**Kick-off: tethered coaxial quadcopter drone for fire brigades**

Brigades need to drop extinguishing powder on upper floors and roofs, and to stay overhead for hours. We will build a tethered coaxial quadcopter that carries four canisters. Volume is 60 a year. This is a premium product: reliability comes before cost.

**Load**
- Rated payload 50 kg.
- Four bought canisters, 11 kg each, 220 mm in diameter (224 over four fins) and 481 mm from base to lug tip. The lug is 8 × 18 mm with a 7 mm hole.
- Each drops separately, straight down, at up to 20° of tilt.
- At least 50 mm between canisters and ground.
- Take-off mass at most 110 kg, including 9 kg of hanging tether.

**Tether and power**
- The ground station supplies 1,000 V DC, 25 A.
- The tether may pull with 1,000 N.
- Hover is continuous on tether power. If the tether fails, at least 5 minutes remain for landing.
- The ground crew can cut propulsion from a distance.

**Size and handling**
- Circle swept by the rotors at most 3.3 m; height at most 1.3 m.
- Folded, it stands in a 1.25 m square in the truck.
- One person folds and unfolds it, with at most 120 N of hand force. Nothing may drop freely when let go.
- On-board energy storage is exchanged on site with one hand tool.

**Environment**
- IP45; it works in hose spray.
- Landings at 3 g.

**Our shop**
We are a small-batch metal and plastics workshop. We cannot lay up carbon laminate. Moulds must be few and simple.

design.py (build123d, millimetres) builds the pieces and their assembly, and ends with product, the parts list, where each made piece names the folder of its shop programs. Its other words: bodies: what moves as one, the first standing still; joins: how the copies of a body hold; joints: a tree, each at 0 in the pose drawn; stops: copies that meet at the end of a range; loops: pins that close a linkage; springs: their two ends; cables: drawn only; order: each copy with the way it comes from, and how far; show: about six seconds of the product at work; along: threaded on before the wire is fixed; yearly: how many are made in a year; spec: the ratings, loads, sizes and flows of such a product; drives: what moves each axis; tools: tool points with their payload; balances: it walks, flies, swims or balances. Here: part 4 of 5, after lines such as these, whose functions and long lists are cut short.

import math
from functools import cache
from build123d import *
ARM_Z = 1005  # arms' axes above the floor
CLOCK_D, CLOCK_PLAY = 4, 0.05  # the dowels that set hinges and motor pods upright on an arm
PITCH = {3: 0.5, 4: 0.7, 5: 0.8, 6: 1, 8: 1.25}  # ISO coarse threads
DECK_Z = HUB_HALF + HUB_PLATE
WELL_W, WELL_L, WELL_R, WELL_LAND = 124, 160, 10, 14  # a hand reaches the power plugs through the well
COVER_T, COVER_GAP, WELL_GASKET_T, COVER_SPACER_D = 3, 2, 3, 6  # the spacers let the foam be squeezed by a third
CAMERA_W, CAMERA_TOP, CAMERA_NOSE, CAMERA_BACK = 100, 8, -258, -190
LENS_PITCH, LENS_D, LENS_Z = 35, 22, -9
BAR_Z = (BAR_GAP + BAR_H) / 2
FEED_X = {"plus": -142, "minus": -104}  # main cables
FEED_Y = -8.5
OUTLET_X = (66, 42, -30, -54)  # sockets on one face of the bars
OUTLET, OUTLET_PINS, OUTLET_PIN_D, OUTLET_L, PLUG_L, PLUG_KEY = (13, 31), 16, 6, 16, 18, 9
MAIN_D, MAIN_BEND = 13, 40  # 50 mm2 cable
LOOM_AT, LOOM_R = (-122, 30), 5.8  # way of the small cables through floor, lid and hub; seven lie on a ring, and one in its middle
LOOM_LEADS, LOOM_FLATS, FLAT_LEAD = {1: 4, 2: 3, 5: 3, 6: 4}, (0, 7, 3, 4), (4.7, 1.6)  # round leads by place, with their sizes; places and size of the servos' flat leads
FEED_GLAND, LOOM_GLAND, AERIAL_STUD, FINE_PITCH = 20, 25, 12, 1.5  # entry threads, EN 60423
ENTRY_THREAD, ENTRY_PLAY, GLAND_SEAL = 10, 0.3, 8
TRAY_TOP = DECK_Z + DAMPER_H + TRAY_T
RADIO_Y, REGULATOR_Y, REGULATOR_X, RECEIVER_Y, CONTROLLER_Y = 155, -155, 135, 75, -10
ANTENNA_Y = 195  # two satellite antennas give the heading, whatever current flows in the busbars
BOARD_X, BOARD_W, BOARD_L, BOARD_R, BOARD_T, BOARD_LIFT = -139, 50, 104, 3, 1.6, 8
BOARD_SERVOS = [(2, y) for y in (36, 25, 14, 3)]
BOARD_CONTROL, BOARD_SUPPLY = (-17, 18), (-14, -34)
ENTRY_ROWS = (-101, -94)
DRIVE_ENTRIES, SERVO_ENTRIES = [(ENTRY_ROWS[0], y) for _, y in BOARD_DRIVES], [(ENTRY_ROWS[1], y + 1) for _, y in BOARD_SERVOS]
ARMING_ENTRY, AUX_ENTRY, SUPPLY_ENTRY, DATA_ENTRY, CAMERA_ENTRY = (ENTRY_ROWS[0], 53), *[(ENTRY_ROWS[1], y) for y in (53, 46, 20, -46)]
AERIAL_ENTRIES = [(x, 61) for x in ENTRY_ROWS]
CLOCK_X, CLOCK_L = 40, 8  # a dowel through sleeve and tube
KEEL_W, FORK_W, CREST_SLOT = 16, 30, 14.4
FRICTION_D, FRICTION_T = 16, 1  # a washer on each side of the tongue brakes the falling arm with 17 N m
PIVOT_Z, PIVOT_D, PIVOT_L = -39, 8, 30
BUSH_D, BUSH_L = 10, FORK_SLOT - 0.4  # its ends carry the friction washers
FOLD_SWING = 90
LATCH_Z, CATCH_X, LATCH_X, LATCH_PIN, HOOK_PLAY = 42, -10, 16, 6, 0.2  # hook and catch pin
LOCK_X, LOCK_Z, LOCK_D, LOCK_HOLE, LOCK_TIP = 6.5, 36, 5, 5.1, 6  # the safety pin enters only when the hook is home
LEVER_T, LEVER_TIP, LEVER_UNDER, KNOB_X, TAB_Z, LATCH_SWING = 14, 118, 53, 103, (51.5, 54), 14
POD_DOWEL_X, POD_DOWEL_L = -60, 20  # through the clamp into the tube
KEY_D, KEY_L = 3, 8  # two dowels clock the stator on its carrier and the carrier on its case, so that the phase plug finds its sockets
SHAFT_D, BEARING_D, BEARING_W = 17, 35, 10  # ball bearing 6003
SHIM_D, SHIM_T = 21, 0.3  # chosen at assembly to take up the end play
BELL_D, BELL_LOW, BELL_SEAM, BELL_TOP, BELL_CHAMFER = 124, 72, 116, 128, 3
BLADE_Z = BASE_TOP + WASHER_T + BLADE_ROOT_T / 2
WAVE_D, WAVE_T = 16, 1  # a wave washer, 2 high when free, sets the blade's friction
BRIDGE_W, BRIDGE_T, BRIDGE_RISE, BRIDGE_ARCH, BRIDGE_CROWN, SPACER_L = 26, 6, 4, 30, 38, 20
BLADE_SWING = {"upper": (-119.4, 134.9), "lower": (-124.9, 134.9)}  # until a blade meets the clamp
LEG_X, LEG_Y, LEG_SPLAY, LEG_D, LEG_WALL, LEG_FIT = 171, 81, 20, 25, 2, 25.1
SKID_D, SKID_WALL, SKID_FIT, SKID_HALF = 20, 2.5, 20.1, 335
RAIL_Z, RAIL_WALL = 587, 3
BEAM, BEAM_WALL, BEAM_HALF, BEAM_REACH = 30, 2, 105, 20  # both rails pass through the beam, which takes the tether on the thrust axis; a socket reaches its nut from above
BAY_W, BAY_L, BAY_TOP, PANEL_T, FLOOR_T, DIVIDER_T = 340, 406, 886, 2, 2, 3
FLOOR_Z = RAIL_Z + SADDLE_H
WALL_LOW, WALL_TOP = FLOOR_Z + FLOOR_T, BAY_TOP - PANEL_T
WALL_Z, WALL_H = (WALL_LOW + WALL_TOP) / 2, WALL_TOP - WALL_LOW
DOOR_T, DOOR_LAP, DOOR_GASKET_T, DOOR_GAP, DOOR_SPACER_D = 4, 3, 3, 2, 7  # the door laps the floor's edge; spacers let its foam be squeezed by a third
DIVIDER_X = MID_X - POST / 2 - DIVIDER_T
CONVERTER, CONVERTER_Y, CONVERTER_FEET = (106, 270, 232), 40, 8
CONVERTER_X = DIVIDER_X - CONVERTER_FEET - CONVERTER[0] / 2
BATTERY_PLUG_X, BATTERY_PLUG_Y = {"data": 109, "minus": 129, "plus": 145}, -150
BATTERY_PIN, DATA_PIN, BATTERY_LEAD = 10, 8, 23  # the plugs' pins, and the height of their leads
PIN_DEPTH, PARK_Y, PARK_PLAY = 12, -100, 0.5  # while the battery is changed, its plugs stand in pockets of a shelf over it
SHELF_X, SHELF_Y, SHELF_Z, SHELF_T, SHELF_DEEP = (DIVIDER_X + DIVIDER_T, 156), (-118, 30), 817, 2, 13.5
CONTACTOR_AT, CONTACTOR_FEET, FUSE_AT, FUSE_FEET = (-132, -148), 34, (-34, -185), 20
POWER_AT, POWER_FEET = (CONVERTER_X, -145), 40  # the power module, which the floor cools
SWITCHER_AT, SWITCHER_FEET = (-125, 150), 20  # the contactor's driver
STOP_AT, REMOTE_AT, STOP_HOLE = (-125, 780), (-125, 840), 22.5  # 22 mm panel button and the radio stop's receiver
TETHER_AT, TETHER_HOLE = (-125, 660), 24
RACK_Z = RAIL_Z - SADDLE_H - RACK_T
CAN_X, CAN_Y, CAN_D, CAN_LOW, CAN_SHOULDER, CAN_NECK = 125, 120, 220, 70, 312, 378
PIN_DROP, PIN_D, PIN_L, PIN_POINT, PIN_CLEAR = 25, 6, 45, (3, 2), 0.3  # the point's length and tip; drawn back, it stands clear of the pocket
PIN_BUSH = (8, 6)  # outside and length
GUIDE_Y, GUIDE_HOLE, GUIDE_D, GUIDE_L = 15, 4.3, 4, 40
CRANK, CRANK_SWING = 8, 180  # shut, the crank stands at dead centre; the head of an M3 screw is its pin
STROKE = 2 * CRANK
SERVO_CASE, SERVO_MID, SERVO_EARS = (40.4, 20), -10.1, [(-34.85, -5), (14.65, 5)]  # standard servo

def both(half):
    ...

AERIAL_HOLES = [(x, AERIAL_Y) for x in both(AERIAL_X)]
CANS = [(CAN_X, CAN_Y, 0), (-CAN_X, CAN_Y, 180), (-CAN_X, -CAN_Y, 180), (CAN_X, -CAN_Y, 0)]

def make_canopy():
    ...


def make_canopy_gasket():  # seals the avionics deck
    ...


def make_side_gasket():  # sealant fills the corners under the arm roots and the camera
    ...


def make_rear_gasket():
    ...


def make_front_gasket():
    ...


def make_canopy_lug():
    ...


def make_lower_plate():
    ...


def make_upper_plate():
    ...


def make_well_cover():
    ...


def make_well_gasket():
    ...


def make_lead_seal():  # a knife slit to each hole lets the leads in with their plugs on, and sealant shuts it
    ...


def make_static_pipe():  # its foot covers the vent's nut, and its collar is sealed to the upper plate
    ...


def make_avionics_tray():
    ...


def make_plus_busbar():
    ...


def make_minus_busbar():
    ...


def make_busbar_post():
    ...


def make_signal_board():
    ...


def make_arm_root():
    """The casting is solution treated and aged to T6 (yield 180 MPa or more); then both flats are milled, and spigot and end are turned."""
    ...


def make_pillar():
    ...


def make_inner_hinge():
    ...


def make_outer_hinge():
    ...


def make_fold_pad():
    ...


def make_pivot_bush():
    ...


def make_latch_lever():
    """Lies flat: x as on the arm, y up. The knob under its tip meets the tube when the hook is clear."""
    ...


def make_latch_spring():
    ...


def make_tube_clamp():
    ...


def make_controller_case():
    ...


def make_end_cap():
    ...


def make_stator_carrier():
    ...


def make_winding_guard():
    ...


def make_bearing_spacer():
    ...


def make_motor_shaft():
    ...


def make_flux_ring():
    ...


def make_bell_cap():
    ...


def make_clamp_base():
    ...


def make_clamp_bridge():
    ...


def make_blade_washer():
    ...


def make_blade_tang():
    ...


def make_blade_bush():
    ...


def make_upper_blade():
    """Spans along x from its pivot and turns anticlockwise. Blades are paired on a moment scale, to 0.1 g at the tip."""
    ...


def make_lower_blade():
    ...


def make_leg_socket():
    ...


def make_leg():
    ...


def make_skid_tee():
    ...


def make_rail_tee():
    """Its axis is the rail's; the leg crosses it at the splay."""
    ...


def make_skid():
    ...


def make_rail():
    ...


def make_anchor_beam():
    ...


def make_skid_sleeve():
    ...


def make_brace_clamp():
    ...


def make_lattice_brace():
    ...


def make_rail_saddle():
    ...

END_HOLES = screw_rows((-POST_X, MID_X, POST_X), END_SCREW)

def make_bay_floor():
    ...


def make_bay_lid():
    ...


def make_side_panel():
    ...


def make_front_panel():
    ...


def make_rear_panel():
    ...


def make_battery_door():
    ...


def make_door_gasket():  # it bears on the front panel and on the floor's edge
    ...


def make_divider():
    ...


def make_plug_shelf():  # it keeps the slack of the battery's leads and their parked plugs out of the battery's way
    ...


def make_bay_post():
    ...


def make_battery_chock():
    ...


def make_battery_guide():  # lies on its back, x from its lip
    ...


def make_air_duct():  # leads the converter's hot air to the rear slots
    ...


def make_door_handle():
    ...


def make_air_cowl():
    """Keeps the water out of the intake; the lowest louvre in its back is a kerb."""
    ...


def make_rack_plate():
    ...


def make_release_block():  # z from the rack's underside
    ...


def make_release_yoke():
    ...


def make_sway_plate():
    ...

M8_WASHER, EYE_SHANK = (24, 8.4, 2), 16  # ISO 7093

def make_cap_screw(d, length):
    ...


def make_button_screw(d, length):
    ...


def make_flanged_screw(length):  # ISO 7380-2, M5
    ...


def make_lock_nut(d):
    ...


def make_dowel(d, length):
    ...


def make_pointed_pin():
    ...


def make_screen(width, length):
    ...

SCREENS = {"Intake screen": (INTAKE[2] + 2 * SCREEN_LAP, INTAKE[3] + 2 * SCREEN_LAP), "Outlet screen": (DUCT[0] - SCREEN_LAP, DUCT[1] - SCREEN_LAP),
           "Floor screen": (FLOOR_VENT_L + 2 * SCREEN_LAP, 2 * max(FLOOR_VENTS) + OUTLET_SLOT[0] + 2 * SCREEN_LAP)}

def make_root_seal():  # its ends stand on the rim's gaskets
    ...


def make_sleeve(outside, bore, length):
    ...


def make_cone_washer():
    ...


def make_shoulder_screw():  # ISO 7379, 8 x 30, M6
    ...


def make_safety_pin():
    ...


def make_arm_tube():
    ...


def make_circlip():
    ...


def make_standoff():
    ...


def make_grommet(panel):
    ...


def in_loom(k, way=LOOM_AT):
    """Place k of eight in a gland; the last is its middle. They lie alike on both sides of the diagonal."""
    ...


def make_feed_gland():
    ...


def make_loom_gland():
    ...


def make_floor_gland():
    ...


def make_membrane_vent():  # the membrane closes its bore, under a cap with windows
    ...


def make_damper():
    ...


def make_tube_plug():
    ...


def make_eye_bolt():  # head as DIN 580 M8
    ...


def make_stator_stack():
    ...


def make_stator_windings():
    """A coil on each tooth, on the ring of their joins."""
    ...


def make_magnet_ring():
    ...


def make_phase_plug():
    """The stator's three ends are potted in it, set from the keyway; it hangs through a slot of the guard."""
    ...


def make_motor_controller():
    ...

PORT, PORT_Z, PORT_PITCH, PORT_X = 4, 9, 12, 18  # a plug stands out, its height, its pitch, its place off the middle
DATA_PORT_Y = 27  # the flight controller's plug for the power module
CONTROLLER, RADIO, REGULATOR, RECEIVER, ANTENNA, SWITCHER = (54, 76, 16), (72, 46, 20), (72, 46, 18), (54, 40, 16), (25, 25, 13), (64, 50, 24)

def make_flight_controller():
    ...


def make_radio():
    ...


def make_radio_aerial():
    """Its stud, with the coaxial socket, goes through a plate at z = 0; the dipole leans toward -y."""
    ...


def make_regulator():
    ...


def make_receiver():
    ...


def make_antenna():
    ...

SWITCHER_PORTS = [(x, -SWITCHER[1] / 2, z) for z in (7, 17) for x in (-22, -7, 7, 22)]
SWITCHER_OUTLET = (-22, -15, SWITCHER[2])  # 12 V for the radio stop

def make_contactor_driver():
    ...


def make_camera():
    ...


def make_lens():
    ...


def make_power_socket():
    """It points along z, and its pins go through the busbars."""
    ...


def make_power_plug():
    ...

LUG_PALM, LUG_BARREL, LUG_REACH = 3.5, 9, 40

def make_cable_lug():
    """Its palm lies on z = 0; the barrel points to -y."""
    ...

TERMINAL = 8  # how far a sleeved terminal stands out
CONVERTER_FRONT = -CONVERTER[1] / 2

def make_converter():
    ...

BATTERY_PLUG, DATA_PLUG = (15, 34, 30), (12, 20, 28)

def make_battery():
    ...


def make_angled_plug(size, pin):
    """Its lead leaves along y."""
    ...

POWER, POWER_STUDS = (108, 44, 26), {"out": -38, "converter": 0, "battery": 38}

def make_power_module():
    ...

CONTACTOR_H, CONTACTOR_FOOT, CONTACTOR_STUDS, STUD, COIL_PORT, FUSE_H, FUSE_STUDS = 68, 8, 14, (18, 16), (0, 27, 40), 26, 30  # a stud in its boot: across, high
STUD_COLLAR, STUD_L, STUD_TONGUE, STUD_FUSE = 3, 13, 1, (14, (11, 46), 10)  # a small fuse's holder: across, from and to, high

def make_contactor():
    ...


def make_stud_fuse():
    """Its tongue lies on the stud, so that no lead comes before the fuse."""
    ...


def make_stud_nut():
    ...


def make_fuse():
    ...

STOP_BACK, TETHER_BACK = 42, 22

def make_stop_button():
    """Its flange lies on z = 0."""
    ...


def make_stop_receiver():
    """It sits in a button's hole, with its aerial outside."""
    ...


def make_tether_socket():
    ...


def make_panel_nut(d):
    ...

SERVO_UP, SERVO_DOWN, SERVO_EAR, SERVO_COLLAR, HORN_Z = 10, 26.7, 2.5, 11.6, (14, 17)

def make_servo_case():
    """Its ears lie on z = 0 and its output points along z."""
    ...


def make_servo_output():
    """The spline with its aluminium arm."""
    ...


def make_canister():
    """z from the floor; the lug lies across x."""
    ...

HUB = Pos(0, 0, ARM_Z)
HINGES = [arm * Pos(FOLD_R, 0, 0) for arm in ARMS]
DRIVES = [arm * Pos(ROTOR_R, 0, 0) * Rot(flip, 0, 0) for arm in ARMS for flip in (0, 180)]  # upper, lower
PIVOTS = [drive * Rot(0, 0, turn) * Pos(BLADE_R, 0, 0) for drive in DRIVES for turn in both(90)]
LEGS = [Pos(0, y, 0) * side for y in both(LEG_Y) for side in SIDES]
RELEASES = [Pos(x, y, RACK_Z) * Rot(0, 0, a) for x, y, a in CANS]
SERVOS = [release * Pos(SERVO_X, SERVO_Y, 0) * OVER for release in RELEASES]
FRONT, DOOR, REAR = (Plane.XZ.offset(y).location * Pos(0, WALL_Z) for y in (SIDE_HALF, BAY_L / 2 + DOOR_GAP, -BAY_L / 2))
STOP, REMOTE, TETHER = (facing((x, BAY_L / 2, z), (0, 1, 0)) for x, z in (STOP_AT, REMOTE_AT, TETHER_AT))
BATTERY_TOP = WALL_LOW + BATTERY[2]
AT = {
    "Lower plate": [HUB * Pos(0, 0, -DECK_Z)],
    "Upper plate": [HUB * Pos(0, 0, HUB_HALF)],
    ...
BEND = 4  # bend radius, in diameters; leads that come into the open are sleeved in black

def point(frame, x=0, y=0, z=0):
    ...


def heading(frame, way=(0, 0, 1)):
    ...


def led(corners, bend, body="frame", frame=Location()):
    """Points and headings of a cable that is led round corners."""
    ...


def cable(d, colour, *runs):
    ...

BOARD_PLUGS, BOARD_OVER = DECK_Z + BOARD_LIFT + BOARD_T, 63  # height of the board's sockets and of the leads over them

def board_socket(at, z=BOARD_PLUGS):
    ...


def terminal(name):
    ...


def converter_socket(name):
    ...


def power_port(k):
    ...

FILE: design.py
def battery_lead(name):
    """Where a lead leaves its plug."""
    return (BATTERY_PLUG_X[name], BATTERY_PLUG_Y + (DATA_PLUG if name == "data" else BATTERY_PLUG)[1] / 2, BATTERY_TOP + BATTERY_LEAD)


FAR_STUD, NEAR_STUD = [CONTACTOR_AT[0] + x for x in both(CONTACTOR_STUDS)]  # to the busbars, from the supply
STUD_SIDE_Z = WALL_LOW + CONTACTOR_H + STUD[1] / 2
LOOP_X, LOOP_Y = BATTERY_PLUG_X["minus"] - 2 * MAIN_BEND, -20  # the battery's leads lie in a loop on the shelf, which lets their plugs come out of the hatch


def main_cables():
    """Converter, battery, fuse, power module, contactor, busbars and tether socket."""
    minus, plus, cell_minus = map(terminal, ("out minus", "out plus", "battery minus"))
    out, from_converter, from_battery = [(POWER_AT[0] + x, POWER_AT[1], WALL_LOW + POWER[2] + TERMINAL) for x in POWER_STUDS.values()]
    fuse_out, fuse_in = [(FUSE_AT[0] + x, FUSE_AT[1], WALL_LOW + FUSE_H + TERMINAL) for x in both(FUSE_STUDS)]
    turn, stud, y = POWER_AT[1], WALL_LOW + CONTACTOR_H + STUD[1], CONTACTOR_AT[1]
    inner, outer = battery_lead("minus"), battery_lead("plus")
    lying, over, behind = inner[2], inner[2] + MAIN_D + 1, LOOP_Y + outer[0] - inner[0]
    lugs = {pole: (x, FEED_Y, ARM_Z + (BAR_Z if pole == "plus" else -BAR_Z) - LUG_REACH) for pole, x in FEED_X.items()}
    inlet = converter_socket("tether")

    def main(colour, *corners):
        return cable(MAIN_D, colour, led(corners, MAIN_BEND))

    return [
        main("black", minus, (minus[0], turn, minus[2]), (NEAR_STUD, turn, minus[2]), (*lugs["minus"][:2], minus[2]), lugs["minus"]),
        main("red", plus, (*from_converter[:2], plus[2]), from_converter),
        main("black", (FAR_STUD, y, stud), (FAR_STUD, y, WALL_Z), (*lugs["plus"][:2], WALL_Z), lugs["plus"]),
        main("black", inner, (inner[0], LOOP_Y, lying), (LOOP_X, LOOP_Y, lying), (LOOP_X, turn, lying), (cell_minus[0], turn, cell_minus[2]), cell_minus),
        main("red", outer, (outer[0], behind, over), (LOOP_X, behind, over), (LOOP_X, SHELF_Y[0] + 8, over), (*fuse_in[:2], over), fuse_in),
        main("red", fuse_out, (*fuse_out[:2], STUD_SIDE_Z), (*from_battery[:2], STUD_SIDE_Z), from_battery),
        main("red", out, (*out[:2], STUD_SIDE_Z), (NEAR_STUD + STUD[0] / 2, y, STUD_SIDE_Z)),
        cable(7, "black", led([point(TETHER, z=-TETHER_BACK), point(TETHER, z=-TETHER_BACK - 40), (inlet[0] - 60, inlet[1], TETHER_AT[1]), (inlet[0] - 60, *inlet[1:]), inlet], 7 * BEND))]


def up_the_loom(k, low, entry, high):
    """From height low in the bay, through the hub and the lead seal, to high above the arms' axes."""
    return [(*in_loom(k), low), (*in_loom(k), ARM_Z - 20), (*entry, ARM_Z + 14), (*entry, ARM_Z + high)]


CORE_D, CORE_SHIFT = 1.5, 1.1  # pulse, plus and minus lie side by side


def servo_core(k, n):
    side, end = math.copysign(1, CANS[k][0]), math.copysign(1, CANS[k][1])
    socket, slot, low, gap = BOARD_SERVOS[k], LOOM_FLATS[k], RAIL_Z - 1, (RAIL_Z + SKID_D / 2 + FLOOR_Z) / 2
    start, x, clear = point(SERVOS[k], SERVO_MID - SERVO_CASE[0] / 2, 0, RACK_Z - low), side * 36, LOOM_AT[1] + end * (3 if side > 0 else 9)
    corners = [start, (x, start[1], low), (x, end * (LEG_Y + 12), gap), (x, end * (LEG_Y - 14), gap), (x, clear, low), (LOOM_AT[0] + 22, clear, low),
               *up_the_loom(slot, low, SERVO_ENTRIES[k], BOARD_OVER + 4), board_socket(socket, ARM_Z + BOARD_OVER + 1), board_socket(socket, ARM_Z + BOARD_PLUGS)]
    shifts = [(0, 1, 1), *[(1, 1, 1)] * (len(corners) - 2), (1, 1, 0)]
    return cable(CORE_D, "black", led([Vector(at) + Vector(shift) * CORE_SHIFT * (n - 1) for at, shift in zip(corners, shifts)], 2 * CORE_D * BEND))


DECK_PORTS, TRAY_PORTS = DECK_Z + PORT_Z, TRAY_TOP + PORT_Z  # heights of the modules' plugs
MODULE_END = REGULATOR[0] / 2 + PORT
CONTROLLER_SIDE, (CONTROLLER_FRONT, CONTROLLER_BACK) = CONTROLLER[0] / 2 + PORT, [CONTROLLER_Y + y for y in both(CONTROLLER[1] / 2 + PORT)]


def lead(colour, port, *corners, d=3):
    return cable(d, colour, led([port, *corners], d * BEND))


def in_hub(*corners):
    return [(x, y, ARM_Z + z) for x, y, z in corners]


def switching_cables():
    """The contactor's driver, with its supplies, coil, studs, stops and arming lead, and the feed of the releases' regulator."""
    far, coil, feed, near, remote, button, arming, switched = [(SWITCHER_AT[0] + x, SWITCHER_AT[1] + y - PORT, WALL_LOW + z) for x, y, z in SWITCHER_PORTS]
    supply, outlet = converter_socket("driver"), point(Pos(*SWITCHER_AT, WALL_LOW + PORT), *SWITCHER_OUTLET)
    fused_y, coil_port = CONTACTOR_AT[1] + STUD_FUSE[1][1], (CONTACTOR_AT[0], CONTACTOR_AT[1] + COIL_PORT[1] + PORT, WALL_LOW + COIL_PORT[2])
    receiver = (REMOTE_AT[0], BAY_L / 2 - STOP_BACK, REMOTE_AT[1] - 6)

    def forward(port, end):
        return (port[0], -20, port[2]), (end[0], end[1] + 20, end[2]), end

    def rising(port, z):
        return (port[0], port[1] - 17, port[2]), (port[0], port[1] - 17, z)

    aside = (far[0] + 4, LOOM_AT[1] + 30, coil[2] + 10)  # round the floor's gland
    return [
        lead("red", feed, (feed[0], supply[1], feed[2]), (feed[0], *supply[1:]), supply),
        *[lead("red", port, *forward(port, (x, fused_y, STUD_SIDE_Z))) for port, x in ((far, FAR_STUD), (near, NEAR_STUD))],
        lead("yellow", coil, (coil[0], coil[1] - 30, coil[2]), aside, *forward(aside, coil_port)),
        *[lead("yellow", port, *rising(port, z), point(frame, z=-STOP_BACK - 20), point(frame, z=-STOP_BACK)) for port, frame, z in ((button, STOP, STOP_AT[1]), (remote, REMOTE, REMOTE_AT[1]))],
        lead("red", outlet, (*outlet[:2], WALL_Z), (receiver[0], outlet[1], receiver[2]), receiver),
        lead("black", arming, *rising(arming, WALL_Z), *up_the_loom(2, WALL_Z + 30, ARMING_ENTRY, TRAY_PORTS + 2),
             *in_hub((-PORT_X, CONTROLLER_BACK + 15, TRAY_PORTS), (-PORT_X, CONTROLLER_BACK, TRAY_PORTS))),
        lead("black", switched, *rising(switched, WALL_Z + 30), *up_the_loom(1, WALL_Z + 60, AUX_ENTRY, 59),
             *in_hub((-58, AUX_ENTRY[1], 59), (-68, -10, 50), (-68, REGULATOR_Y, DECK_PORTS), (-MODULE_END, REGULATOR_Y, DECK_PORTS)), d=4)]


def power_module_cables():
    """Its outlet to the flight's regulator, and its data leads to flight controller, converter and battery."""
    outlet, flight, converter, battery = map(power_port, range(4))
    socket, plug, beside = terminal("data"), battery_lead("data"), CONVERTER_X - CONVERTER[0] / 2 - 12
    lane, ahead = LOOP_X + MAIN_D + 2, BATTERY_PLUG_Y - 10

    def round_the_converter(port, z):
        return (*port[:2], z), (beside, CONVERTER_Y + CONVERTER_FRONT - 12, z + 10)

    return [
        lead("black", outlet, *round_the_converter(outlet, WALL_Z - 30), *up_the_loom(6, WALL_Z + 10, SUPPLY_ENTRY, 53),
             *in_hub((-55, 36, 47), (70, -70, 47), (REGULATOR_X, -70, DECK_PORTS), (REGULATOR_X, -MODULE_END, DECK_PORTS)), d=4),
        lead("black", flight, *round_the_converter(flight, WALL_Z), *up_the_loom(5, WALL_Z + 45, DATA_ENTRY, TRAY_PORTS),
             *in_hub((-50, CONTROLLER_Y + DATA_PORT_Y, TRAY_PORTS), (-CONTROLLER_SIDE, CONTROLLER_Y + DATA_PORT_Y, TRAY_PORTS))),
        lead("grey", converter, (*converter[:2], socket[2]), socket, d=4),
        lead("grey", plug, (plug[0], LOOP_Y - 20, plug[2]), (lane, LOOP_Y - 20, plug[2]), (lane, ahead, plug[2]), (DIVIDER_X - 12, ahead, BATTERY_TOP - 5), (*battery[:2], WALL_Z), battery)]


def aerial_lead(k):
    """From the radio down through the lead seal, under the motors' leads and past the static pipe to an aerial's stud."""
    port, entry, stud, step = RADIO_Y + both(PORT_PITCH)[1 - k], AERIAL_ENTRIES[k], AERIAL_HOLES[k], 6 * k
    return lead("grey", *in_hub((-RADIO[0] / 2 - PORT, port, DECK_PORTS), (step - 78, port, DECK_PORTS), (entry[0], entry[1] + 30, 58), (*entry, 58), (*entry, -20),
                                (step - 44, 112, -20), (step - 40, 160, -12), (*stud, -12), (*stud, ENTRY_THREAD - DECK_Z)), d=2.5)


def deck_cables():
    """Regulators, flight controller, receiver with its antennas, radio and camera."""
    deck, tray, edge, side, front, back = DECK_PORTS, TRAY_PORTS, MODULE_END, CONTROLLER_SIDE, CONTROLLER_FRONT, CONTROLLER_BACK
    coax, antenna, (ahead, behind) = -RECEIVER[0] / 2 - PORT, -ANTENNA[0] / 2 - PORT, [RECEIVER_Y + y for y in both(PORT_PITCH)]
    inner, outer = [REGULATOR_X + x for x in both(PORT_PITCH)]

    def on_deck(d, corners):
        return cable(d, "grey", led(corners, d * BEND, frame=HUB))

    return [
        on_deck(3, [(-edge, REGULATOR_Y + PORT_PITCH, deck), (-edge - 14, REGULATOR_Y + PORT_PITCH, deck), (-edge - 20, -118, BOARD_OVER - 2), (BOARD_X + 15, -70, BOARD_OVER - 2),
                    board_socket(BOARD_SUPPLY, BOARD_OVER - 2), board_socket(BOARD_SUPPLY)]),
        on_deck(3, [(-side, CONTROLLER_Y, tray), (-side - 30, CONTROLLER_Y, tray), (ENTRY_ROWS[0], -4, BOARD_OVER + 4), board_socket((BOARD_CONTROL[0] + 8, -4), BOARD_OVER - 2),
                    board_socket(BOARD_CONTROL, BOARD_OVER - 2), board_socket(BOARD_CONTROL)]),
        on_deck(4, [(0, back, tray), (0, RECEIVER_Y - RECEIVER[1] / 2 - PORT, tray)]),
        on_deck(2.5, [(coax, behind, tray), (-60, behind, tray), (-60, ANTENNA_Y, deck), (antenna, ANTENNA_Y, deck)]),
        on_deck(2.5, [(coax, ahead, tray), (-52, ahead, tray), (-52, 46, tray + 10), (-52, -115, tray + 10), (-52, -ANTENNA_Y, deck), (antenna, -ANTENNA_Y, deck)]),
        on_deck(3, [(PORT_X, back, tray), (PORT_X, back + 10, tray), (edge + 16, back + 34, tray), (edge + 16, RADIO_Y - PORT_PITCH, deck), (edge, RADIO_Y - PORT_PITCH, deck)]),
        on_deck(3, [(PORT_X, front, tray), (PORT_X, front - 14, tray), (edge + 16, front - 40, tray), (edge + 16, REGULATOR_Y + PORT_PITCH, deck), (edge, REGULATOR_Y + PORT_PITCH, deck)]),
        on_deck(3, [(inner, edge, deck), (inner, edge + 18, deck), (90, edge + 18, deck + 6), (60, CONTROLLER_Y + PORT_X, tray), (side, CONTROLLER_Y + PORT_X, tray)]),
        on_deck(3, [(outer, edge, deck), (outer, edge + 30, deck), (edge + 35, RADIO_Y + PORT_PITCH, deck), (edge, RADIO_Y + PORT_PITCH, deck)]),
        on_deck(3, [(0, CAMERA_BACK + PORT, LENS_Z), (0, -150, LENS_Z), (0, -80, -20), (*CAMERA_ENTRY, -20), (*CAMERA_ENTRY, 64), (-40, -75, 68), (edge + 10, -75, 68),
                    (edge + 23, 0, deck + 2), (edge + 23, RADIO_Y, deck), (edge, RADIO_Y, deck)])]


# ================================================================ copies, joints and order of assembly
def copies(name, k=0, of=1):
    """The names of share k of a piece's copies, which are dealt out in so many shares."""
    n = len(AT[name]) // of
    return [f"{name}-{k * n + i + 1}" for i in range(n)]


def shares(k, of, *names):
    return [copy for name in names for copy in copies(name, k, of)]


def pairs(name, to, how):
    """Joins each copy of a piece to its own copy of another."""
    return [[copy, f"{to}-{k + 1}", how] for k in range(len(AT[to])) for copy in copies(name, k, len(AT[to]))]


def put(names, travel, way=(0, 0, 1)):
    """Steps for a piece or for some copies; each comes in along way, in its own frame."""
    sides = {}
    for copy in copies(names) if isinstance(names, str) else names:
        name, _, number = copy.rpartition("-")
        sides.setdefault(tuple(heading(AT[name][int(number) - 1], way)), []).append(copy)
    return [{"put": alike, "from": list(side), "travel": travel} for side, alike in sides.items()]


def fit(names, frame, travel, way=(0, 0, 1)):
    """One step for a group, or for the parts of a unit."""
    return [{"put": names, "from": heading(frame, way), "travel": travel}]


def group(name, *steps):
    return [{"group": name, "steps": [step for some in steps for step in some]}]


def first(name):
    return [{"put": [name]}]


BACK, OUT = (0, 0, -1), (1, 0, 0)
LEVELS = ("upper", "lower")
ROTORS = [f"{level} rotor {k + 1}" for k in range(4) for level in LEVELS]
BLADES = [f"{LEVELS[k // 2 % 2].capitalize()} blade-{k // 4 * 2 + k % 2 + 1}" for k in range(16)]
BLADE_FOLDS = [blade.lower().replace("-", " ") for blade in BLADES]


def gear():
    clamps = copies("Brace clamp")
    slid = [step for n, leg in enumerate(LEGS) for i, way in ((1, 1), (0, 1), (2, -1), (3, -1)) for step in fit([clamps[4 * n + i]], leg, 450, (0, 0, way))]
    return group("gear", first("Anchor beam-1"), put("Anchor washer", BEAM_HALF + 15, (0, -1, 0)), put("Anchor eye", 20), put("Anchor nut", 30), put("Beam grommet", 10), put("Rail", 330, BACK),
                 put("Rail tee", 40, BACK), put("Leg", 440, BACK), slid, put("Leg socket", 60), put("Skid tee", 40, BACK), put("Leg bolt", 45), put("Leg nut", 10), put("Skid", 450, BACK),
                 put("Skid sleeve", 250), put("Skid plug", 15), put("Lattice brace", 10), put("Brace screw", 15), put("Brace pinch screw", 20))


def rack():
    steps = []
    for k in range(4):
        n, (outer, middle, far) = k + 1, copies("Pin bush", k, 4)
        steps += group(f"servo {n}", [{"put": [f"Servo-{n}", f"Servo arm-{n}"]}], put([f"Crank pin-{n}"], 10))
        steps += group(f"block {n}", first(f"Release block-{n}"), put([middle], 18, BACK), put([outer], 10, BACK), put([far], 12))
        steps += group(f"release {n}", first(f"Release yoke-{n}"), put([f"Guide pin-{n}"], 20), fit([f"@block {n}"], RELEASES[k], 35, OUT))
    return steps + group("rack", first("Rack plate-1"), *[fit([f"@servo {k + 1}"], HUB, 35, BACK) for k in range(4)], put("Servo screw", 15), put("Servo nut", 8),
                         *[fit([f"@release {k + 1}"], HUB, 30, BACK) for k in range(4)], put("Block screw", 20))


def glands(k):
    """The three glands of the hub (0) or of the lid (1), and their nuts."""
    return put(shares(k, 2, "Feed gland", "Loom gland"), 15) + put(shares(k, 2, "Feed gland nut", "Loom gland nut"), 12)


def bay():
    """Without its side and front panels, which go on once it is wired."""
    posts, screws = copies("Bay post"), copies("Floor screw")
    return [*group("converter", first("Divider-1"), put("Converter", 20, (-1, 0, 0)), put("Converter screw", 20)),
            *group("rear wall", first("Rear panel-1"), put("Outlet screen", 10), put("Air duct", 10), put("Stop button", 50), put("Stop receiver", 50), put("Stop nut", 45),
                   put("Tether socket", 30), put("Tether socket nut", 25)),
            *group("bay", first("Bay floor-1"), put("Floor gland", 15), put("Floor gland nut", 12), put("Floor screen", 10), put(posts[:2], 20), put(screws[:2], 15), fit(["@converter"], HUB, 290),
                   put("Divider screw", 15), put(posts[2:], 20), put("Contactor", 20), put("Contactor bolt", 25), put("Contactor nut", 12), put("Stud fuse", 15), put("Stud nut", 15),
                   put("Power module", 20), put("Fuse", 20), put("Contactor driver", 20),
                   put("Battery guide", 15, BACK), put(screws[2:], 15), put(copies("Battery chock", 0, 2), 15, (0, 1, 0)), put(copies("Chock screw", 0, 2), 15),
                   fit(["@rear wall"], STOP, 50), put(copies("Panel screw")[-len(END_HOLES):], 15)),
            *group("lid", first("Bay lid-1"), glands(1), put("Air cowl", 10), put("Intake screen", 10))]


def from_the_front(name):
    """In between the legs, a little over its seat."""
    return [{"put": [name], "path": [[0, 0, 5], [0, -BAY_L, 0]]}]


def close_bay():
    return [*fit(copies("Side panel"), HUB, BAY_L + 10, (0, -1, 0)), *put("Front panel", 20), *put(copies("Panel screw")[:-len(END_HOLES)], 15),
            *put("Battery", BAY_L, (0, -1, 0)), {"put": [*copies("Battery plug"), "Data plug-1"], "path": [[0, 0, PIN_DEPTH + 2], [0, -80, 0]]},
            *group("door", first("Battery door-1"), put("Door gasket", 10, BACK), put("Door spacer", 10), put("Door handle", 10, (0, -1, 0)), put("Handle screw", 15),
                   fit(copies("Battery chock", 1, 2), DOOR, 15, BACK), put(copies("Chock screw", 1, 2), 15)),
            *fit(["@door"], DOOR, 20), *put("Door screw", 20)]


def hub():
    roots = [step for k in range(4) for step in group(f"root {k + 1}", first(f"Arm root-{k + 1}"), put(copies("Pillar", k, 4), 75))]
    return [*roots,
            *group("busbars", first("Plus busbar-1"), put("Busbar post", 10, (0, 1, 0)), put("Minus busbar", 10), put("Busbar screw", 15), put("Power socket", 10),
                   put("Cable lug", 10), put("Lug bolt", 20), put("Lug nut", 12)),
            *group("hub", first("Lower plate-1"), glands(0), put("Membrane vent", 15), put("Vent nut", 12), put("Static pipe", 15), put("Radio aerial", 15), put("Aerial nut", 12),
                   put("Canopy lug", 10), fit(["Camera-1", *copies("Lens")], HUB, 20), fit(["@busbars"], HUB, 30), put("Plate screw", 15),
                   *[fit([f"@root {k + 1}"], HUB, 20) for k in range(4)], put(copies("Pillar screw", 0, 2), 20),
                   *[fit(copies(f"{side} gasket"), HUB, 15) for side in ("Side", "Rear", "Front")], put("Root seal", 60)),
            *group("deck", first("Upper plate-1"), put("Lead seal", 10), put("Well gasket", 10), put("Damper", 10), put("Damper screw", 10), put("Standoff", 10), put("Standoff screw", 10),
                   put("Signal board", 10), put("Board screw", 10), put("Radio", 10), put("Regulator", 10), put("Antenna", 10))]


def plug_in(k):
    """Down through the well and into its socket; the outermost goes round the well's edge."""
    end, aside = (1 if k < 4 else -1), OUTLET_X[k % 4] + OUTLET[0] - WELL_W / 2
    return {"put": [f"Power plug-{k + 1}"], "path": [[0, end * (PLUG_KEY + 2), 0], *[[-end * aside, 0, 0]] * (aside > 0), [0, 0, 2 * DECK_Z]]}


def close_hub():
    return [*map(plug_in, range(8)), *put("Cover spacer", 10), *put("Well cover", 30), *put("Cover screw", 12), *put("Avionics tray", 10), *put("Tray screw", 10),
            *put("Flight controller", 10), *put("Satellite receiver", 10), *put("Canopy gasket", 10), *put("Canopy", 130), *put("Canopy screw", 15)]


def drive(k):
    def of(name):
        return copies(name, k, 8)

    frame, n = DRIVES[k], k + 1
    lower, upper = [fit([outer, inner], frame, 20, (0, 0, way)) for outer, inner, way in zip(of("Bearing outer ring"), of("Bearing inner ring"), (-1, 1))]
    return [*group(f"bell {n}", first(f"Flux ring-{n}"), put(of("Magnets"), 40), put(of("Bell cap"), 20), put(of("Motor shaft"), 70)),
            *group(f"case {n}", first(f"Controller case-{n}"), put(of("Motor controller"), 40, BACK)),
            *group(f"drive {n}", first(f"Stator carrier-{n}"), put(of("Stator dowel"), 10), put(of("Carrier dowel"), 10, BACK), put(of("Winding guard"), 15, BACK),
                   lower, put(of("Bearing spacer"), 35), upper,
                   fit(shares(k, 8, "Stator", "Windings", "Phase plug"), frame, 50), fit([f"@bell {n}"], frame, 50), put(of("Shim"), 8, BACK), put(of("Circlip"), 8, BACK),
                   fit([f"@case {n}"], frame, 15, BACK), put(of("Motor screw"), 30), put(of("Controller plug"), 12)),
            *fit([f"@drive {n}"], frame, 20), *put(of("Case screw"), 15)]


def arm(k):
    def of(name):
        return copies(name, k, 4)

    n = k + 1
    return [*put(of("Inner hinge"), 90, OUT), *put(of("Root dowel"), 12), *put(of("Root pinch screw"), 20), *put(of("Fold pad"), 25),
            *group(f"outer hinge {n}", first(f"Outer hinge-{n}"), put(of("Pivot bush"), 20), put(of("Friction washer"), 5),
                   put(of("Latch spring"), 30), put(of("Latch lever"), 30, (0, 1, 0)), put(of("Lever pin"), 35)),
            *fit([f"@outer hinge {n}"], HINGES[k], 30, OUT), *put(of("Pivot screw"), 45), *put(of("Pivot washer"), 15), *put(of("Pivot nut"), 12), *put(of("Catch pin"), 35),
            *put(of("Safety pin"), 40), *put(of("Arm tube"), 90), *put(of("Tube dowel"), 12), *put(of("Tube pinch screw"), 20),
            *put(of("Tube clamp"), 30), *put(of("Pod dowel"), 25), *put(of("End cap"), 10), *put(of("Clamp screw"), 25), *drive(2 * k), *drive(2 * k + 1)]


def propellers():
    washers = copies("Blade washer")
    blades = [step for body, blade, tang, bush, pivot in zip(BLADE_FOLDS, BLADES, copies("Blade tang"), copies("Blade bush"), PIVOTS)
              for step in group(body, first(tang), put([bush], 15), fit([blade], pivot, 20)) + fit([f"@{body}"], pivot, 20)]
    return [*put("Clamp base", 10), *put("Propeller screw", 30), *put(washers[::2], 10), *blades, *put(washers[1::2], 10), *put("Wave washer", 10),
            *put("Bridge spacer", 25), *put("Clamp bridge", 15), *put("Blade screw", 45), *put("Bridge screw", 40)]


def rotor_joint(k):
    return {"name": ROTORS[k], "type": "hinge", "on": f"arm {k // 2 + 1}", "moves": ROTORS[k], "at": point(DRIVES[k], z=BELL_TOP), "axis": heading(DRIVES[k])}


def blade_joint(k):
    return {"name": BLADE_FOLDS[k], "type": "hinge", "on": ROTORS[k // 2], "moves": BLADE_FOLDS[k], "at": point(PIVOTS[k], z=BLADE_Z), "axis": heading(PIVOTS[k]),
            "range": list(BLADE_SWING[LEVELS[k // 2 % 2]]), "holds_by": [BLADES[k], copies("Blade washer", k, 16)[1]]}


def blade_stops(k):
    low, high = BLADE_SWING[LEVELS[k // 2 % 2]]
    return [{"joint": BLADE_FOLDS[k], "at": low, "between": [BLADES[k], f"Clamp {('base', 'bridge')[k // 2 % 2]}-{k // 2 + 1}"]},
            {"joint": BLADE_FOLDS[k], "at": high, "between": [BLADES[k], f"Bridge spacer-{k // 2 + 1}"]}]


LOCK_PULL = FORK_W + LOCK_TIP + 2


def fold_joints(k):
    n, hinge = k + 1, HINGES[k]
    axis, unlocked = heading(hinge, (0, 1, 0)), {f"lock {n}": LOCK_PULL}
    return [{"name": f"fold {n}", "type": "hinge", "on": "frame", "moves": f"arm {n}", "at": point(hinge, z=PIVOT_Z), "axis": axis, "range": [0, FOLD_SWING],
             "after": {**unlocked, f"latch {n}": LATCH_SWING}, "holds_by": [f"Latch lever-{n}", f"Catch pin-{n}"]},
            {"name": f"latch {n}", "type": "hinge", "on": f"arm {n}", "moves": f"latch {n}", "at": point(hinge, LATCH_X, 0, LATCH_Z), "axis": axis, "range": [0, LATCH_SWING], "after": unlocked},
            {"name": f"lock {n}", "type": "slide", "on": f"arm {n}", "moves": f"lock {n}", "at": point(hinge, LOCK_X, 0, LOCK_Z), "axis": axis, "range": [0, LOCK_PULL], "comes_out": True}]


def fold_stops(k):
    n = k + 1
    return [{"joint": f"fold {n}", "at": 0, "between": [f"Outer hinge-{n}", f"Inner hinge-{n}"]},
            {"joint": f"fold {n}", "at": FOLD_SWING, "between": [f"Outer hinge-{n}", f"Fold pad-{n}"]},
            *[{"joint": f"latch {n}", "at": 0, "between": [f"Latch lever-{n}", f"{seat}-{n}"]} for seat in ("Catch pin", "Outer hinge")],
            {"joint": f"latch {n}", "at": LATCH_SWING, "between": [f"Latch lever-{n}", f"Arm tube-{n}"]},
            {"joint": f"lock {n}", "at": 0, "between": [f"Safety pin-{n}", f"Outer hinge-{n}"]}]


def release_joints(k):
    n, frame = k + 1, RELEASES[k]
    return [{"name": f"release {n}", "type": "hinge", "on": "frame", "moves": f"crank {n}", "at": point(SERVOS[k], z=SERVO_COLLAR), "axis": [0, 0, 1], "range": [0, CRANK_SWING]},
            {"name": f"pin {n}", "type": "slide", "on": "frame", "moves": f"yoke {n}", "at": point(frame, z=-PIN_DROP), "axis": heading(frame, (-1, 0, 0)), "range": [0, STROKE]},
            {"name": f"drop {n}", "type": "slide", "on": "frame", "moves": f"canister {n}", "at": point(frame, z=-PIN_DROP), "axis": [0, 0, -1], "range": [0, CAN_LOW], "comes_out": True,
             "after": {f"release {n}": CRANK_SWING, f"pin {n}": STROKE}, "holds_by": [f"Canister-{n}", f"Release pin-{n}"]}]


def spin(turns):
    return {rotor: 360 * turns for rotor in ROTORS}


def each(joint, value, numbers=(1, 2, 3, 4)):
    return {f"{joint} {n}": value for n in numbers}


def made(name, material, finish, **more):
    return {name: {"folder": name.lower().replace(" ", "_"), "material": material, "finish": finish, **more}}


def alike(names, material, finish):
    return {name: entry for one in names for name, entry in made(one, material, finish).items()}


def standard(what, *names, finish="blackened steel", material="stainless steel A2"):
    return {name: {"bought": what, "material": material, "finish": finish} for name in names}


def unit(what, material, finish, grams, **more):
    return {"bought": what, "material": material, "finish": finish, "grams": grams, **more}


def thread(d, start, end, pitch=None, male=False):
    return {"male": male, "d": d, "pitch": pitch or PITCH[d], "from": list(start), "to": list(end)}


def screwed_in(what, d, grams):
    return unit(what, "PA6", BLACK, grams, threads=[thread(d, (0, 0, 0), (0, 0, -ENTRY_THREAD), FINE_PITCH, True)])


ANODISED, LAMINATE, BLACK = "#232426 anodised", "#1e1f21 plastic", "black plastic"
SHOULDER_SCREW = unit("shoulder screw 8 x 30, M6, ISO 7379, 12.9, black zinc flake, with locking patch", "alloy steel 12.9", "blackened steel", 19, threads=[thread(6, (0, 0, -2.6), (0, 0, -11), male=True)])
MOTOR = "frameless outrunner motor, stator 112 x 18, 36 slots, 42 poles of N42SH, 50 rpm/V, 75 V, 9 N m, 20 N m peak, with keyway and phase plug"
SERVO = "digital servo, standard size, 180 degrees, 7.4 V, 3.2 N m, sealed to IP66, with aluminium arm"
POWER_PLUG = "two poles of 8 mm, keyed, sealed, 120 A, 250 A peak"
CAMERA = "flight camera with two lamps, 12 V 10 W, IP67"


if __name__ == "__main__":
    assembly = Compound(children=[
        *[at * make_lower_plate() for at in AT["Lower plate"]],  # Lower plate
        *[at * make_upper_plate() for at in AT["Upper plate"]],  # Upper plate
        *[at * make_canopy() for at in AT["Canopy"]],  # Canopy
        *[at * make_canopy_gasket() for at in AT["Canopy gasket"]],  # Canopy gasket
        *[at * make_side_gasket() for at in AT["Side gasket"]],  # Side gasket
        *[at * make_rear_gasket() for at in AT["Rear gasket"]],  # Rear gasket
        *[at * make_front_gasket() for at in AT["Front gasket"]],  # Front gasket
        *[at * make_canopy_lug() for at in AT["Canopy lug"]],  # Canopy lug
        *[at * make_button_screw(4, 10) for at in AT["Canopy screw"]],  # Canopy screw
        *[at * make_button_screw(4, 12) for at in AT["Plate screw"]],  # Plate screw
        *[at * make_feed_gland() for at in AT["Feed gland"]],  # Feed gland
        *[at * make_panel_nut(FEED_GLAND) for at in AT["Feed gland nut"]],  # Feed gland nut
        *[at * make_loom_gland() for at in AT["Loom gland"]],  # Loom gland
        *[at * make_panel_nut(LOOM_GLAND) for at in AT["Loom gland nut"]],  # Loom gland nut
        *[at * make_membrane_vent() for at in AT["Membrane vent"]],  # Membrane vent

        *[at * make_panel_nut(LOOM_GLAND) for at in AT["Vent nut"]],  # Vent nut
        *[at * make_static_pipe() for at in AT["Static pipe"]],  # Static pipe
        *[at * make_radio_aerial() for at in AT["Radio aerial"]],  # Radio aerial
        *[at * make_panel_nut(AERIAL_STUD) for at in AT["Aerial nut"]],  # Aerial nut
        *[at * make_camera() for at in AT["Camera"]],  # Camera
        *[at * make_lens() for at in AT["Lens"]],  # Lens
        *[at * make_plus_busbar() for at in AT["Plus busbar"]],  # Plus busbar
        *[at * make_minus_busbar() for at in AT["Minus busbar"]],  # Minus busbar
        *[at * make_busbar_post() for at in AT["Busbar post"]],  # Busbar post
        *[at * make_button_screw(4, 12) for at in AT["Busbar screw"]],  # Busbar screw
        *[at * make_power_socket() for at in AT["Power socket"]],  # Power socket
        *[at * make_power_plug() for at in AT["Power plug"]],  # Power plug
        *[at * make_cable_lug() for at in AT["Cable lug"]],  # Cable lug
        *[at * make_cap_screw(8, 16) for at in AT["Lug bolt"]],  # Lug bolt
        *[at * make_lock_nut(8) for at in AT["Lug nut"]],  # Lug nut
        *[at * make_well_gasket() for at in AT["Well gasket"]],  # Well gasket
        *[at * make_sleeve(COVER_SPACER_D, 3.2, COVER_GAP) for at in AT["Cover spacer"]],  # Cover spacer
        *[at * make_well_cover() for at in AT["Well cover"]],  # Well cover
        *[at * make_button_screw(3, 8) for at in AT["Cover screw"]],  # Cover screw
        *[at * make_lead_seal() for at in AT["Lead seal"]],  # Lead seal
        *[at * make_damper() for at in AT["Damper"]],  # Damper
        *[at * make_button_screw(4, 8) for at in AT["Damper screw"]],  # Damper screw
        *[at * make_avionics_tray() for at in AT["Avionics tray"]],  # Avionics tray
        *[at * make_button_screw(4, 6) for at in AT["Tray screw"]],  # Tray screw
        *[at * make_flight_controller() for at in AT["Flight controller"]],  # Flight controller
        *[at * make_receiver() for at in AT["Satellite receiver"]],  # Satellite receiver
        *[at * make_radio() for at in AT["Radio"]],  # Radio
        *[at * make_regulator() for at in AT["Regulator"]],  # Regulator
        *[at * make_antenna() for at in AT["Antenna"]],  # Antenna
        *[at * make_standoff() for at in AT["Standoff"]],  # Standoff
        *[at * make_button_screw(3, 6) for at in AT["Standoff screw"]],  # Standoff screw
        *[at * make_signal_board() for at in AT["Signal board"]],  # Signal board
        *[at * make_button_screw(3, 5) for at in AT["Board screw"]],  # Board screw
        *[at * make_arm_root() for at in AT["Arm root"]],  # Arm root
        *[at * make_root_seal() for at in AT["Root seal"]],  # Root seal
        *[at * make_pillar() for at in AT["Pillar"]],  # Pillar
        *[at * make_flanged_screw(12) for at in AT["Pillar screw"]],  # Pillar screw
        *[at * make_inner_hinge() for at in AT["Inner hinge"]],  # Inner hinge
        *[at * make_outer_hinge() for at in AT["Outer hinge"]],  # Outer hinge
        *[at * make_cap_screw(4, 16) for at in AT["Root pinch screw"]],  # Root pinch screw
        *[at * make_cap_screw(4, 16) for at in AT["Tube pinch screw"]],  # Tube pinch screw
        *[at * make_dowel(CLOCK_D, CLOCK_L) for at in AT["Root dowel"]],  # Root dowel
        *[at * make_dowel(CLOCK_D, CLOCK_L) for at in AT["Tube dowel"]],  # Tube dowel
        *[at * make_fold_pad() for at in AT["Fold pad"]],  # Fold pad
        *[at * make_pivot_bush() for at in AT["Pivot bush"]],  # Pivot bush
        *[at * make_sleeve(FRICTION_D, BUSH_D + 0.2, FRICTION_T) for at in AT["Friction washer"]],  # Friction washer
        *[at * make_shoulder_screw() for at in AT["Pivot screw"]],  # Pivot screw
        *[at * make_cone_washer() for at in AT["Pivot washer"]],  # Pivot washer
        *[at * make_lock_nut(6) for at in AT["Pivot nut"]],  # Pivot nut
        *[at * make_dowel(LATCH_PIN, FORK_W) for at in AT["Catch pin"]],  # Catch pin
        *[at * make_dowel(LATCH_PIN, FORK_W) for at in AT["Lever pin"]],  # Lever pin
        *[at * make_latch_lever() for at in AT["Latch lever"]],  # Latch lever
        *[at * make_latch_spring() for at in AT["Latch spring"]],  # Latch spring
        *[at * make_safety_pin() for at in AT["Safety pin"]],  # Safety pin
        *[at * make_arm_tube() for at in AT["Arm tube"]],  # Arm tube
        *[at * make_end_cap() for at in AT["End cap"]],  # End cap
        *[at * make_tube_clamp() for at in AT["Tube clamp"]],  # Tube clamp
        *[at * make_dowel(CLOCK_D, POD_DOWEL_L) for at in AT["Pod dowel"]],  # Pod dowel
        *[at * make_cap_screw(5, 18) for at in AT["Clamp screw"]],  # Clamp screw
        *[at * make_controller_case() for at in AT["Controller case"]],  # Controller case
        *[at * make_button_screw(5, 12) for at in AT["Case screw"]],  # Case screw
        *[at * make_motor_controller() for at in AT["Motor controller"]],  # Motor controller
        *[at * make_power_plug() for at in AT["Controller plug"]],  # Controller plug
        *[at * make_cap_screw(5, 14) for at in AT["Motor screw"]],  # Motor screw
        *[at * make_stator_carrier() for at in AT["Stator carrier"]],  # Stator carrier
        *[at * make_dowel(KEY_D, KEY_L) for at in AT["Stator dowel"]],  # Stator dowel
        *[at * make_dowel(KEY_D, KEY_L) for at in AT["Carrier dowel"]],  # Carrier dowel
        *[at * make_winding_guard() for at in AT["Winding guard"]],  # Winding guard
        *[at * make_stator_stack() for at in AT["Stator"]],  # Stator
        *[at * make_stator_windings() for at in AT["Windings"]],  # Windings
        *[at * make_phase_plug() for at in AT["Phase plug"]],  # Phase plug
        *[at * make_sleeve(BEARING_D, 23.3, BEARING_W) for at in AT["Bearing outer ring"]],  # Bearing outer ring
        *[at * make_sleeve(22.8, SHAFT_D, BEARING_W) for at in AT["Bearing inner ring"]],  # Bearing inner ring
        *[at * make_bearing_spacer() for at in AT["Bearing spacer"]],  # Bearing spacer
        *[at * make_sleeve(SHIM_D, SHAFT_D + 0.1, SHIM_T) for at in AT["Shim"]],  # Shim
        *[at * make_circlip() for at in AT["Circlip"]],  # Circlip
        *[at * make_motor_shaft() for at in AT["Motor shaft"]],  # Motor shaft
        *[at * make_bell_cap() for at in AT["Bell cap"]],  # Bell cap
        *[at * make_flux_ring() for at in AT["Flux ring"]],  # Flux ring
        *[at * make_magnet_ring() for at in AT["Magnets"]],  # Magnets
        *[at * make_clamp_base() for at in AT["Clamp base"]],  # Clamp base
        *[at * make_cap_screw(5, 16) for at in AT["Propeller screw"]],  # Propeller screw
        *[at * make_blade_washer() for at in AT["Blade washer"]],  # Blade washer
        *[at * make_sleeve(WAVE_D, PIVOT_D + 0.2, WAVE_T) for at in AT["Wave washer"]],  # Wave washer
        *[at * make_upper_blade() for at in AT["Upper blade"]],  # Upper blade
        *[at * make_lower_blade() for at in AT["Lower blade"]],  # Lower blade
        *[at * make_blade_tang() for at in AT["Blade tang"]],  # Blade tang
        *[at * make_blade_bush() for at in AT["Blade bush"]],  # Blade bush
        *[at * make_sleeve(8, 4.3, SPACER_L) for at in AT["Bridge spacer"]],  # Bridge spacer
        *[at * make_clamp_bridge() for at in AT["Clamp bridge"]],  # Clamp bridge
        *[at * make_shoulder_screw() for at in AT["Blade screw"]],  # Blade screw
        *[at * make_button_screw(4, 35) for at in AT["Bridge screw"]],  # Bridge screw
        *[at * make_leg() for at in AT["Leg"]],  # Leg
        *[at * make_leg_socket() for at in AT["Leg socket"]],  # Leg socket
        *[at * make_cap_screw(5, 14) for at in AT["Socket screw"]],  # Socket screw
        *[at * make_rail_tee() for at in AT["Rail tee"]],  # Rail tee
        *[at * make_skid_tee() for at in AT["Skid tee"]],  # Skid tee
        *[at * make_button_screw(4, 40) for at in AT["Leg bolt"]],  # Leg bolt
        *[at * make_lock_nut(4) for at in AT["Leg nut"]],  # Leg nut
        *[at * make_rail() for at in AT["Rail"]],  # Rail
        *[at * make_anchor_beam() for at in AT["Anchor beam"]],  # Anchor beam
        *[at * make_grommet(BEAM_WALL) for at in AT["Beam grommet"]],  # Beam grommet
        *[at * make_eye_bolt() for at in AT["Anchor eye"]],  # Anchor eye
        *[at * make_sleeve(*M8_WASHER) for at in AT["Anchor washer"]],  # Anchor washer
        *[at * make_lock_nut(8) for at in AT["Anchor nut"]],  # Anchor nut
        *[at * make_skid() for at in AT["Skid"]],  # Skid
        *[at * make_skid_sleeve() for at in AT["Skid sleeve"]],  # Skid sleeve
        *[at * make_tube_plug() for at in AT["Skid plug"]],  # Skid plug
        *[at * make_brace_clamp() for at in AT["Brace clamp"]],  # Brace clamp
        *[at * make_cap_screw(3, 16) for at in AT["Brace pinch screw"]],  # Brace pinch screw
        *[at * make_lattice_brace() for at in AT["Lattice brace"]],  # Lattice brace
        *[at * make_button_screw(4, 12) for at in AT["Brace screw"]],  # Brace screw
        *[at * make_rail_saddle() for at in AT["Rail saddle"]],  # Rail saddle
        *[at * make_button_screw(5, 45) for at in AT["Saddle bolt"]],  # Saddle bolt
        *[at * make_lock_nut(5) for at in AT["Saddle nut"]],  # Saddle nut
        *[at * make_bay_floor() for at in AT["Bay floor"]],  # Bay floor
        *[at * make_bay_post() for at in AT["Bay post"]],  # Bay post
        *[at * make_button_screw(4, 10) for at in AT["Floor screw"]],  # Floor screw
        *[at * make_screen(*SCREENS["Floor screen"]) for at in AT["Floor screen"]],  # Floor screen
        *[at * make_battery_guide() for at in AT["Battery guide"]],  # Battery guide
        *[at * make_battery_chock() for at in AT["Battery chock"]],  # Battery chock
        *[at * make_button_screw(4, 12) for at in AT["Chock screw"]],  # Chock screw
        *[at * make_cap_screw(5, 18) for at in AT["Contactor bolt"]],  # Contactor bolt
        *[at * make_lock_nut(5) for at in AT["Contactor nut"]],  # Contactor nut
        *[at * make_floor_gland() for at in AT["Floor gland"]],  # Floor gland
        *[at * make_panel_nut(LOOM_GLAND) for at in AT["Floor gland nut"]],  # Floor gland nut
        *[at * make_divider() for at in AT["Divider"]],  # Divider
        *[at * make_button_screw(4, 12) for at in AT["Divider screw"]],  # Divider screw
        *[at * make_plug_shelf() for at in AT["Plug shelf"]],  # Plug shelf
        *[at * make_button_screw(4, 14) for at in AT["Shelf screw"]],  # Shelf screw
        *[at * make_lock_nut(4) for at in AT["Shelf nut"]],  # Shelf nut
        *[at * make_converter() for at in AT["Converter"]],  # Converter
        *[at * make_cap_screw(5, 14) for at in AT["Converter screw"]],  # Converter screw
        *[at * make_contactor() for at in AT["Contactor"]],  # Contactor
        *[at * make_stud_fuse() for at in AT["Stud fuse"]],  # Stud fuse
        *[at * make_stud_nut() for at in AT["Stud nut"]],  # Stud nut
        *[at * make_contactor_driver() for at in AT["Contactor driver"]],  # Contactor driver
        *[at * make_power_module() for at in AT["Power module"]],  # Power module
        *[at * make_fuse() for at in AT["Fuse"]],  # Fuse
        *[at * make_side_panel() for at in AT["Side panel"]],  # Side panel
        *[at * make_front_panel() for at in AT["Front panel"]],  # Front panel
        *[at * make_rear_panel() for at in AT["Rear panel"]],  # Rear panel
        *[at * make_button_screw(4, 10) for at in AT["Panel screw"]],  # Panel screw
        *[at * make_air_duct() for at in AT["Air duct"]],  # Air duct
        *[at * make_screen(*SCREENS["Outlet screen"]) for at in AT["Outlet screen"]],  # Outlet screen
        *[at * make_stop_button() for at in AT["Stop button"]],  # Stop button
        *[at * make_stop_receiver() for at in AT["Stop receiver"]],  # Stop receiver
        *[at * make_panel_nut(22) for at in AT["Stop nut"]],  # Stop nut
        *[at * make_bay_lid() for at in AT["Bay lid"]],  # Bay lid
        *[at * make_button_screw(4, 10) for at in AT["Lid screw"]],  # Lid screw
        *[at * make_air_cowl() for at in AT["Air cowl"]],  # Air cowl
        *[at * make_screen(*SCREENS["Intake screen"]) for at in AT["Intake screen"]],  # Intake screen
        *[at * make_battery() for at in AT["Battery"]],  # Battery
        *[at * make_angled_plug(BATTERY_PLUG, BATTERY_PIN) for at in AT["Battery plug"]],  # Battery plug
        *[at * make_angled_plug(DATA_PLUG, DATA_PIN) for at in AT["Data plug"]],  # Data plug
        *[at * make_battery_door() for at in AT["Battery door"]],  # Battery door
        *[at * make_door_gasket() for at in AT["Door gasket"]],  # Door gasket
        *[at * make_sleeve(DOOR_SPACER_D, 4.3, DOOR_GAP) for at in AT["Door spacer"]],  # Door spacer
        *[at * make_button_screw(4, 16) for at in AT["Door screw"]],  # Door screw
        *[at * make_door_handle() for at in AT["Door handle"]],  # Door handle
        *[at * make_button_screw(4, 12) for at in AT["Handle screw"]],  # Handle screw
        *[at * make_rack_plate() for at in AT["Rack plate"]],  # Rack plate
        *[at * make_tether_socket() for at in AT["Tether socket"]],  # Tether socket
        *[at * make_panel_nut(24) for at in AT["Tether socket nut"]],  # Tether socket nut
        *[at * make_release_block() for at in AT["Release block"]],  # Release block
        *[at * make_cap_screw(5, 12) for at in AT["Block screw"]],  # Block screw
        *[at * make_sleeve(PIN_BUSH[0] + 0.02, PIN_D + 0.04, PIN_BUSH[1]) for at in AT["Pin bush"]],  # Pin bush
        *[at * make_sway_plate() for at in AT["Sway plate"]],  # Sway plate
        *[at * make_button_screw(4, 12) for at in AT["Sway screw"]],  # Sway screw
        *[at * make_release_yoke() for at in AT["Release yoke"]],  # Release yoke
        *[at * make_pointed_pin() for at in AT["Release pin"]],  # Release pin
        *[at * make_dowel(GUIDE_D, GUIDE_L) for at in AT["Guide pin"]],  # Guide pin
        *[at * make_servo_case() for at in AT["Servo"]],  # Servo
        *[at * make_servo_output() for at in AT["Servo arm"]],  # Servo arm
        *[at * make_cap_screw(3, 4) for at in AT["Crank pin"]],  # Crank pin
        *[at * make_cap_screw(3, 12) for at in AT["Servo screw"]],  # Servo screw
        *[at * make_lock_nut(3) for at in AT["Servo nut"]],  # Servo nut
        *[at * make_canister() for at in AT["Canister"]],  # Canister
    ])

product = {
    "name": "Tethered coaxial quadcopter",
    "yearly": 60,
    "pieces": {
        **made("Canopy", "ASA", "#e8141e plastic"),
        **alike(["Canopy gasket", "Well gasket", "Side gasket", "Rear gasket", "Front gasket"], "foam", "black rubber"),  # closed-cell EPDM
        **made("Lead seal", "rubber EPDM", "black rubber"),
        **made("Fold pad", "rubber NBR", "black rubber"),
        **alike(["Avionics tray", "Well cover", "Busbar post", "Bay lid", "Side panel", "Front panel", "Rear panel", "Battery door", "Divider"], "phenolic laminate", LAMINATE),
        **alike(["Canopy lug", "Pillar", "Tube clamp", "End cap", "Controller case", "Stator carrier", "Bell cap", "Leg socket", "Skid tee", "Brace clamp", "Lattice brace",
                 "Rail saddle", "Bay post", "Battery chock", "Door handle", "Release block", "Release yoke", "Inner hinge", "Outer hinge", "Anchor beam"], "aluminium 6061-T6", ANODISED),
        **alike(["Sway plate", "Bearing spacer"], "aluminium 6061-T6", "aluminium"),
        **alike(["Latch lever", "Clamp base", "Clamp bridge", "Blade tang", "Rail tee"], "aluminium 7075-T6", ANODISED),
        **alike(["Lower plate", "Upper plate", "Bay floor", "Rack plate", "Leg", "Rail", "Skid"], "aluminium 7075-T6", ANODISED),
        **made("Winding guard", "aluminium 5052-H32", ANODISED),
        **alike(["Plus busbar", "Minus busbar"], "copper", "tin"),
        **alike(["Blade washer", "Battery guide"], "acetal (POM)", BLACK),
        **made("Signal board", "FR4", "green plastic"),
        **made("Arm root", "aluminium A356", "#1e1f21 paint"),
        **alike(["Upper blade", "Lower blade"], "PA6-GF30", "#3c3d40 plastic"),
        **made("Pivot bush", "phosphor bronze", "bronze"),
        **made("Latch spring", "stainless steel 304", "stainless steel"),
        **made("Motor shaft", "stainless steel 420", "stainless steel"),
        **made("Flux ring", "mild steel S235", "#232426 paint"),
        **made("Skid sleeve", "foam", "#2a2a2c rubber"),
        **alike(["Air cowl", "Air duct", "Static pipe", "Plug shelf"], "PA12", LAMINATE),
        **made("Blade bush", "phosphor bronze", "bronze"),
        **made("Door gasket", "foam", "black rubber"),
        **standard("ISO7380 M3x5", "Board screw"),
        **standard("ISO7380 M3x6", "Standoff screw"),
        **standard("ISO7380 M3x8", "Cover screw"),
        **standard("ISO7380 M4x6", "Tray screw"),
        **standard("ISO7380 M4x8", "Damper screw"),
        **standard("ISO7380 M4x10", "Canopy screw", "Floor screw", "Panel screw", "Lid screw"),
        **standard("ISO7380 M4x12", "Plate screw", "Busbar screw", "Brace screw", "Divider screw", "Handle screw", "Chock screw", "Sway screw"),
        **standard("ISO7380 M4x14", "Shelf screw"),
        **standard("ISO7380 M4x16", "Door screw"),
        **standard("ISO7380 M4x35", "Bridge screw"),
        **standard("ISO7380 M4x40", "Leg bolt"),
        **standard("ISO7380 M5x12", "Case screw"),
        **standard("ISO4762 M3x4", "Crank pin"),
        **standard("ISO4762 M3x12", "Servo screw"),
        **standard("ISO4762 M3x16", "Brace pinch screw"),
        **standard("ISO4762 M4x16", "Root pinch screw", "Tube pinch screw"),
        **standard("ISO4762 M5x12", "Block screw"),
        **standard("ISO4762 M5x14", "Motor screw", "Socket screw", "Converter screw"),
        **standard("ISO4762 M5x16", "Propeller screw"),
        **standard("ISO4762 M5x18", "Clamp screw", "Contactor bolt"),
        **standard("ISO7380 M5x45", "Saddle bolt"),
        **standard("ISO4762 M8x16", "Lug bolt", finish="stainless steel"),
        **standard("ISO10511 M3", "Servo nut"),
        **standard("ISO10511 M4", "Leg nut", "Shelf nut"),
        **standard("ISO7040 M5", "Saddle nut", "Contactor nut"),
        **standard("ISO7040 M6", "Pivot nut"),
        **standard("ISO7040 M8", "Lug nut", "Anchor nut", finish="stainless steel"),
        **standard("ISO2338 3x8", "Stator dowel", "Carrier dowel", finish="stainless steel"),
        **standard("ISO2338 6x30", "Catch pin", "Lever pin", finish="stainless steel"),
        **standard("ISO2338 4x8", "Root dowel", "Tube dowel", finish="stainless steel"),
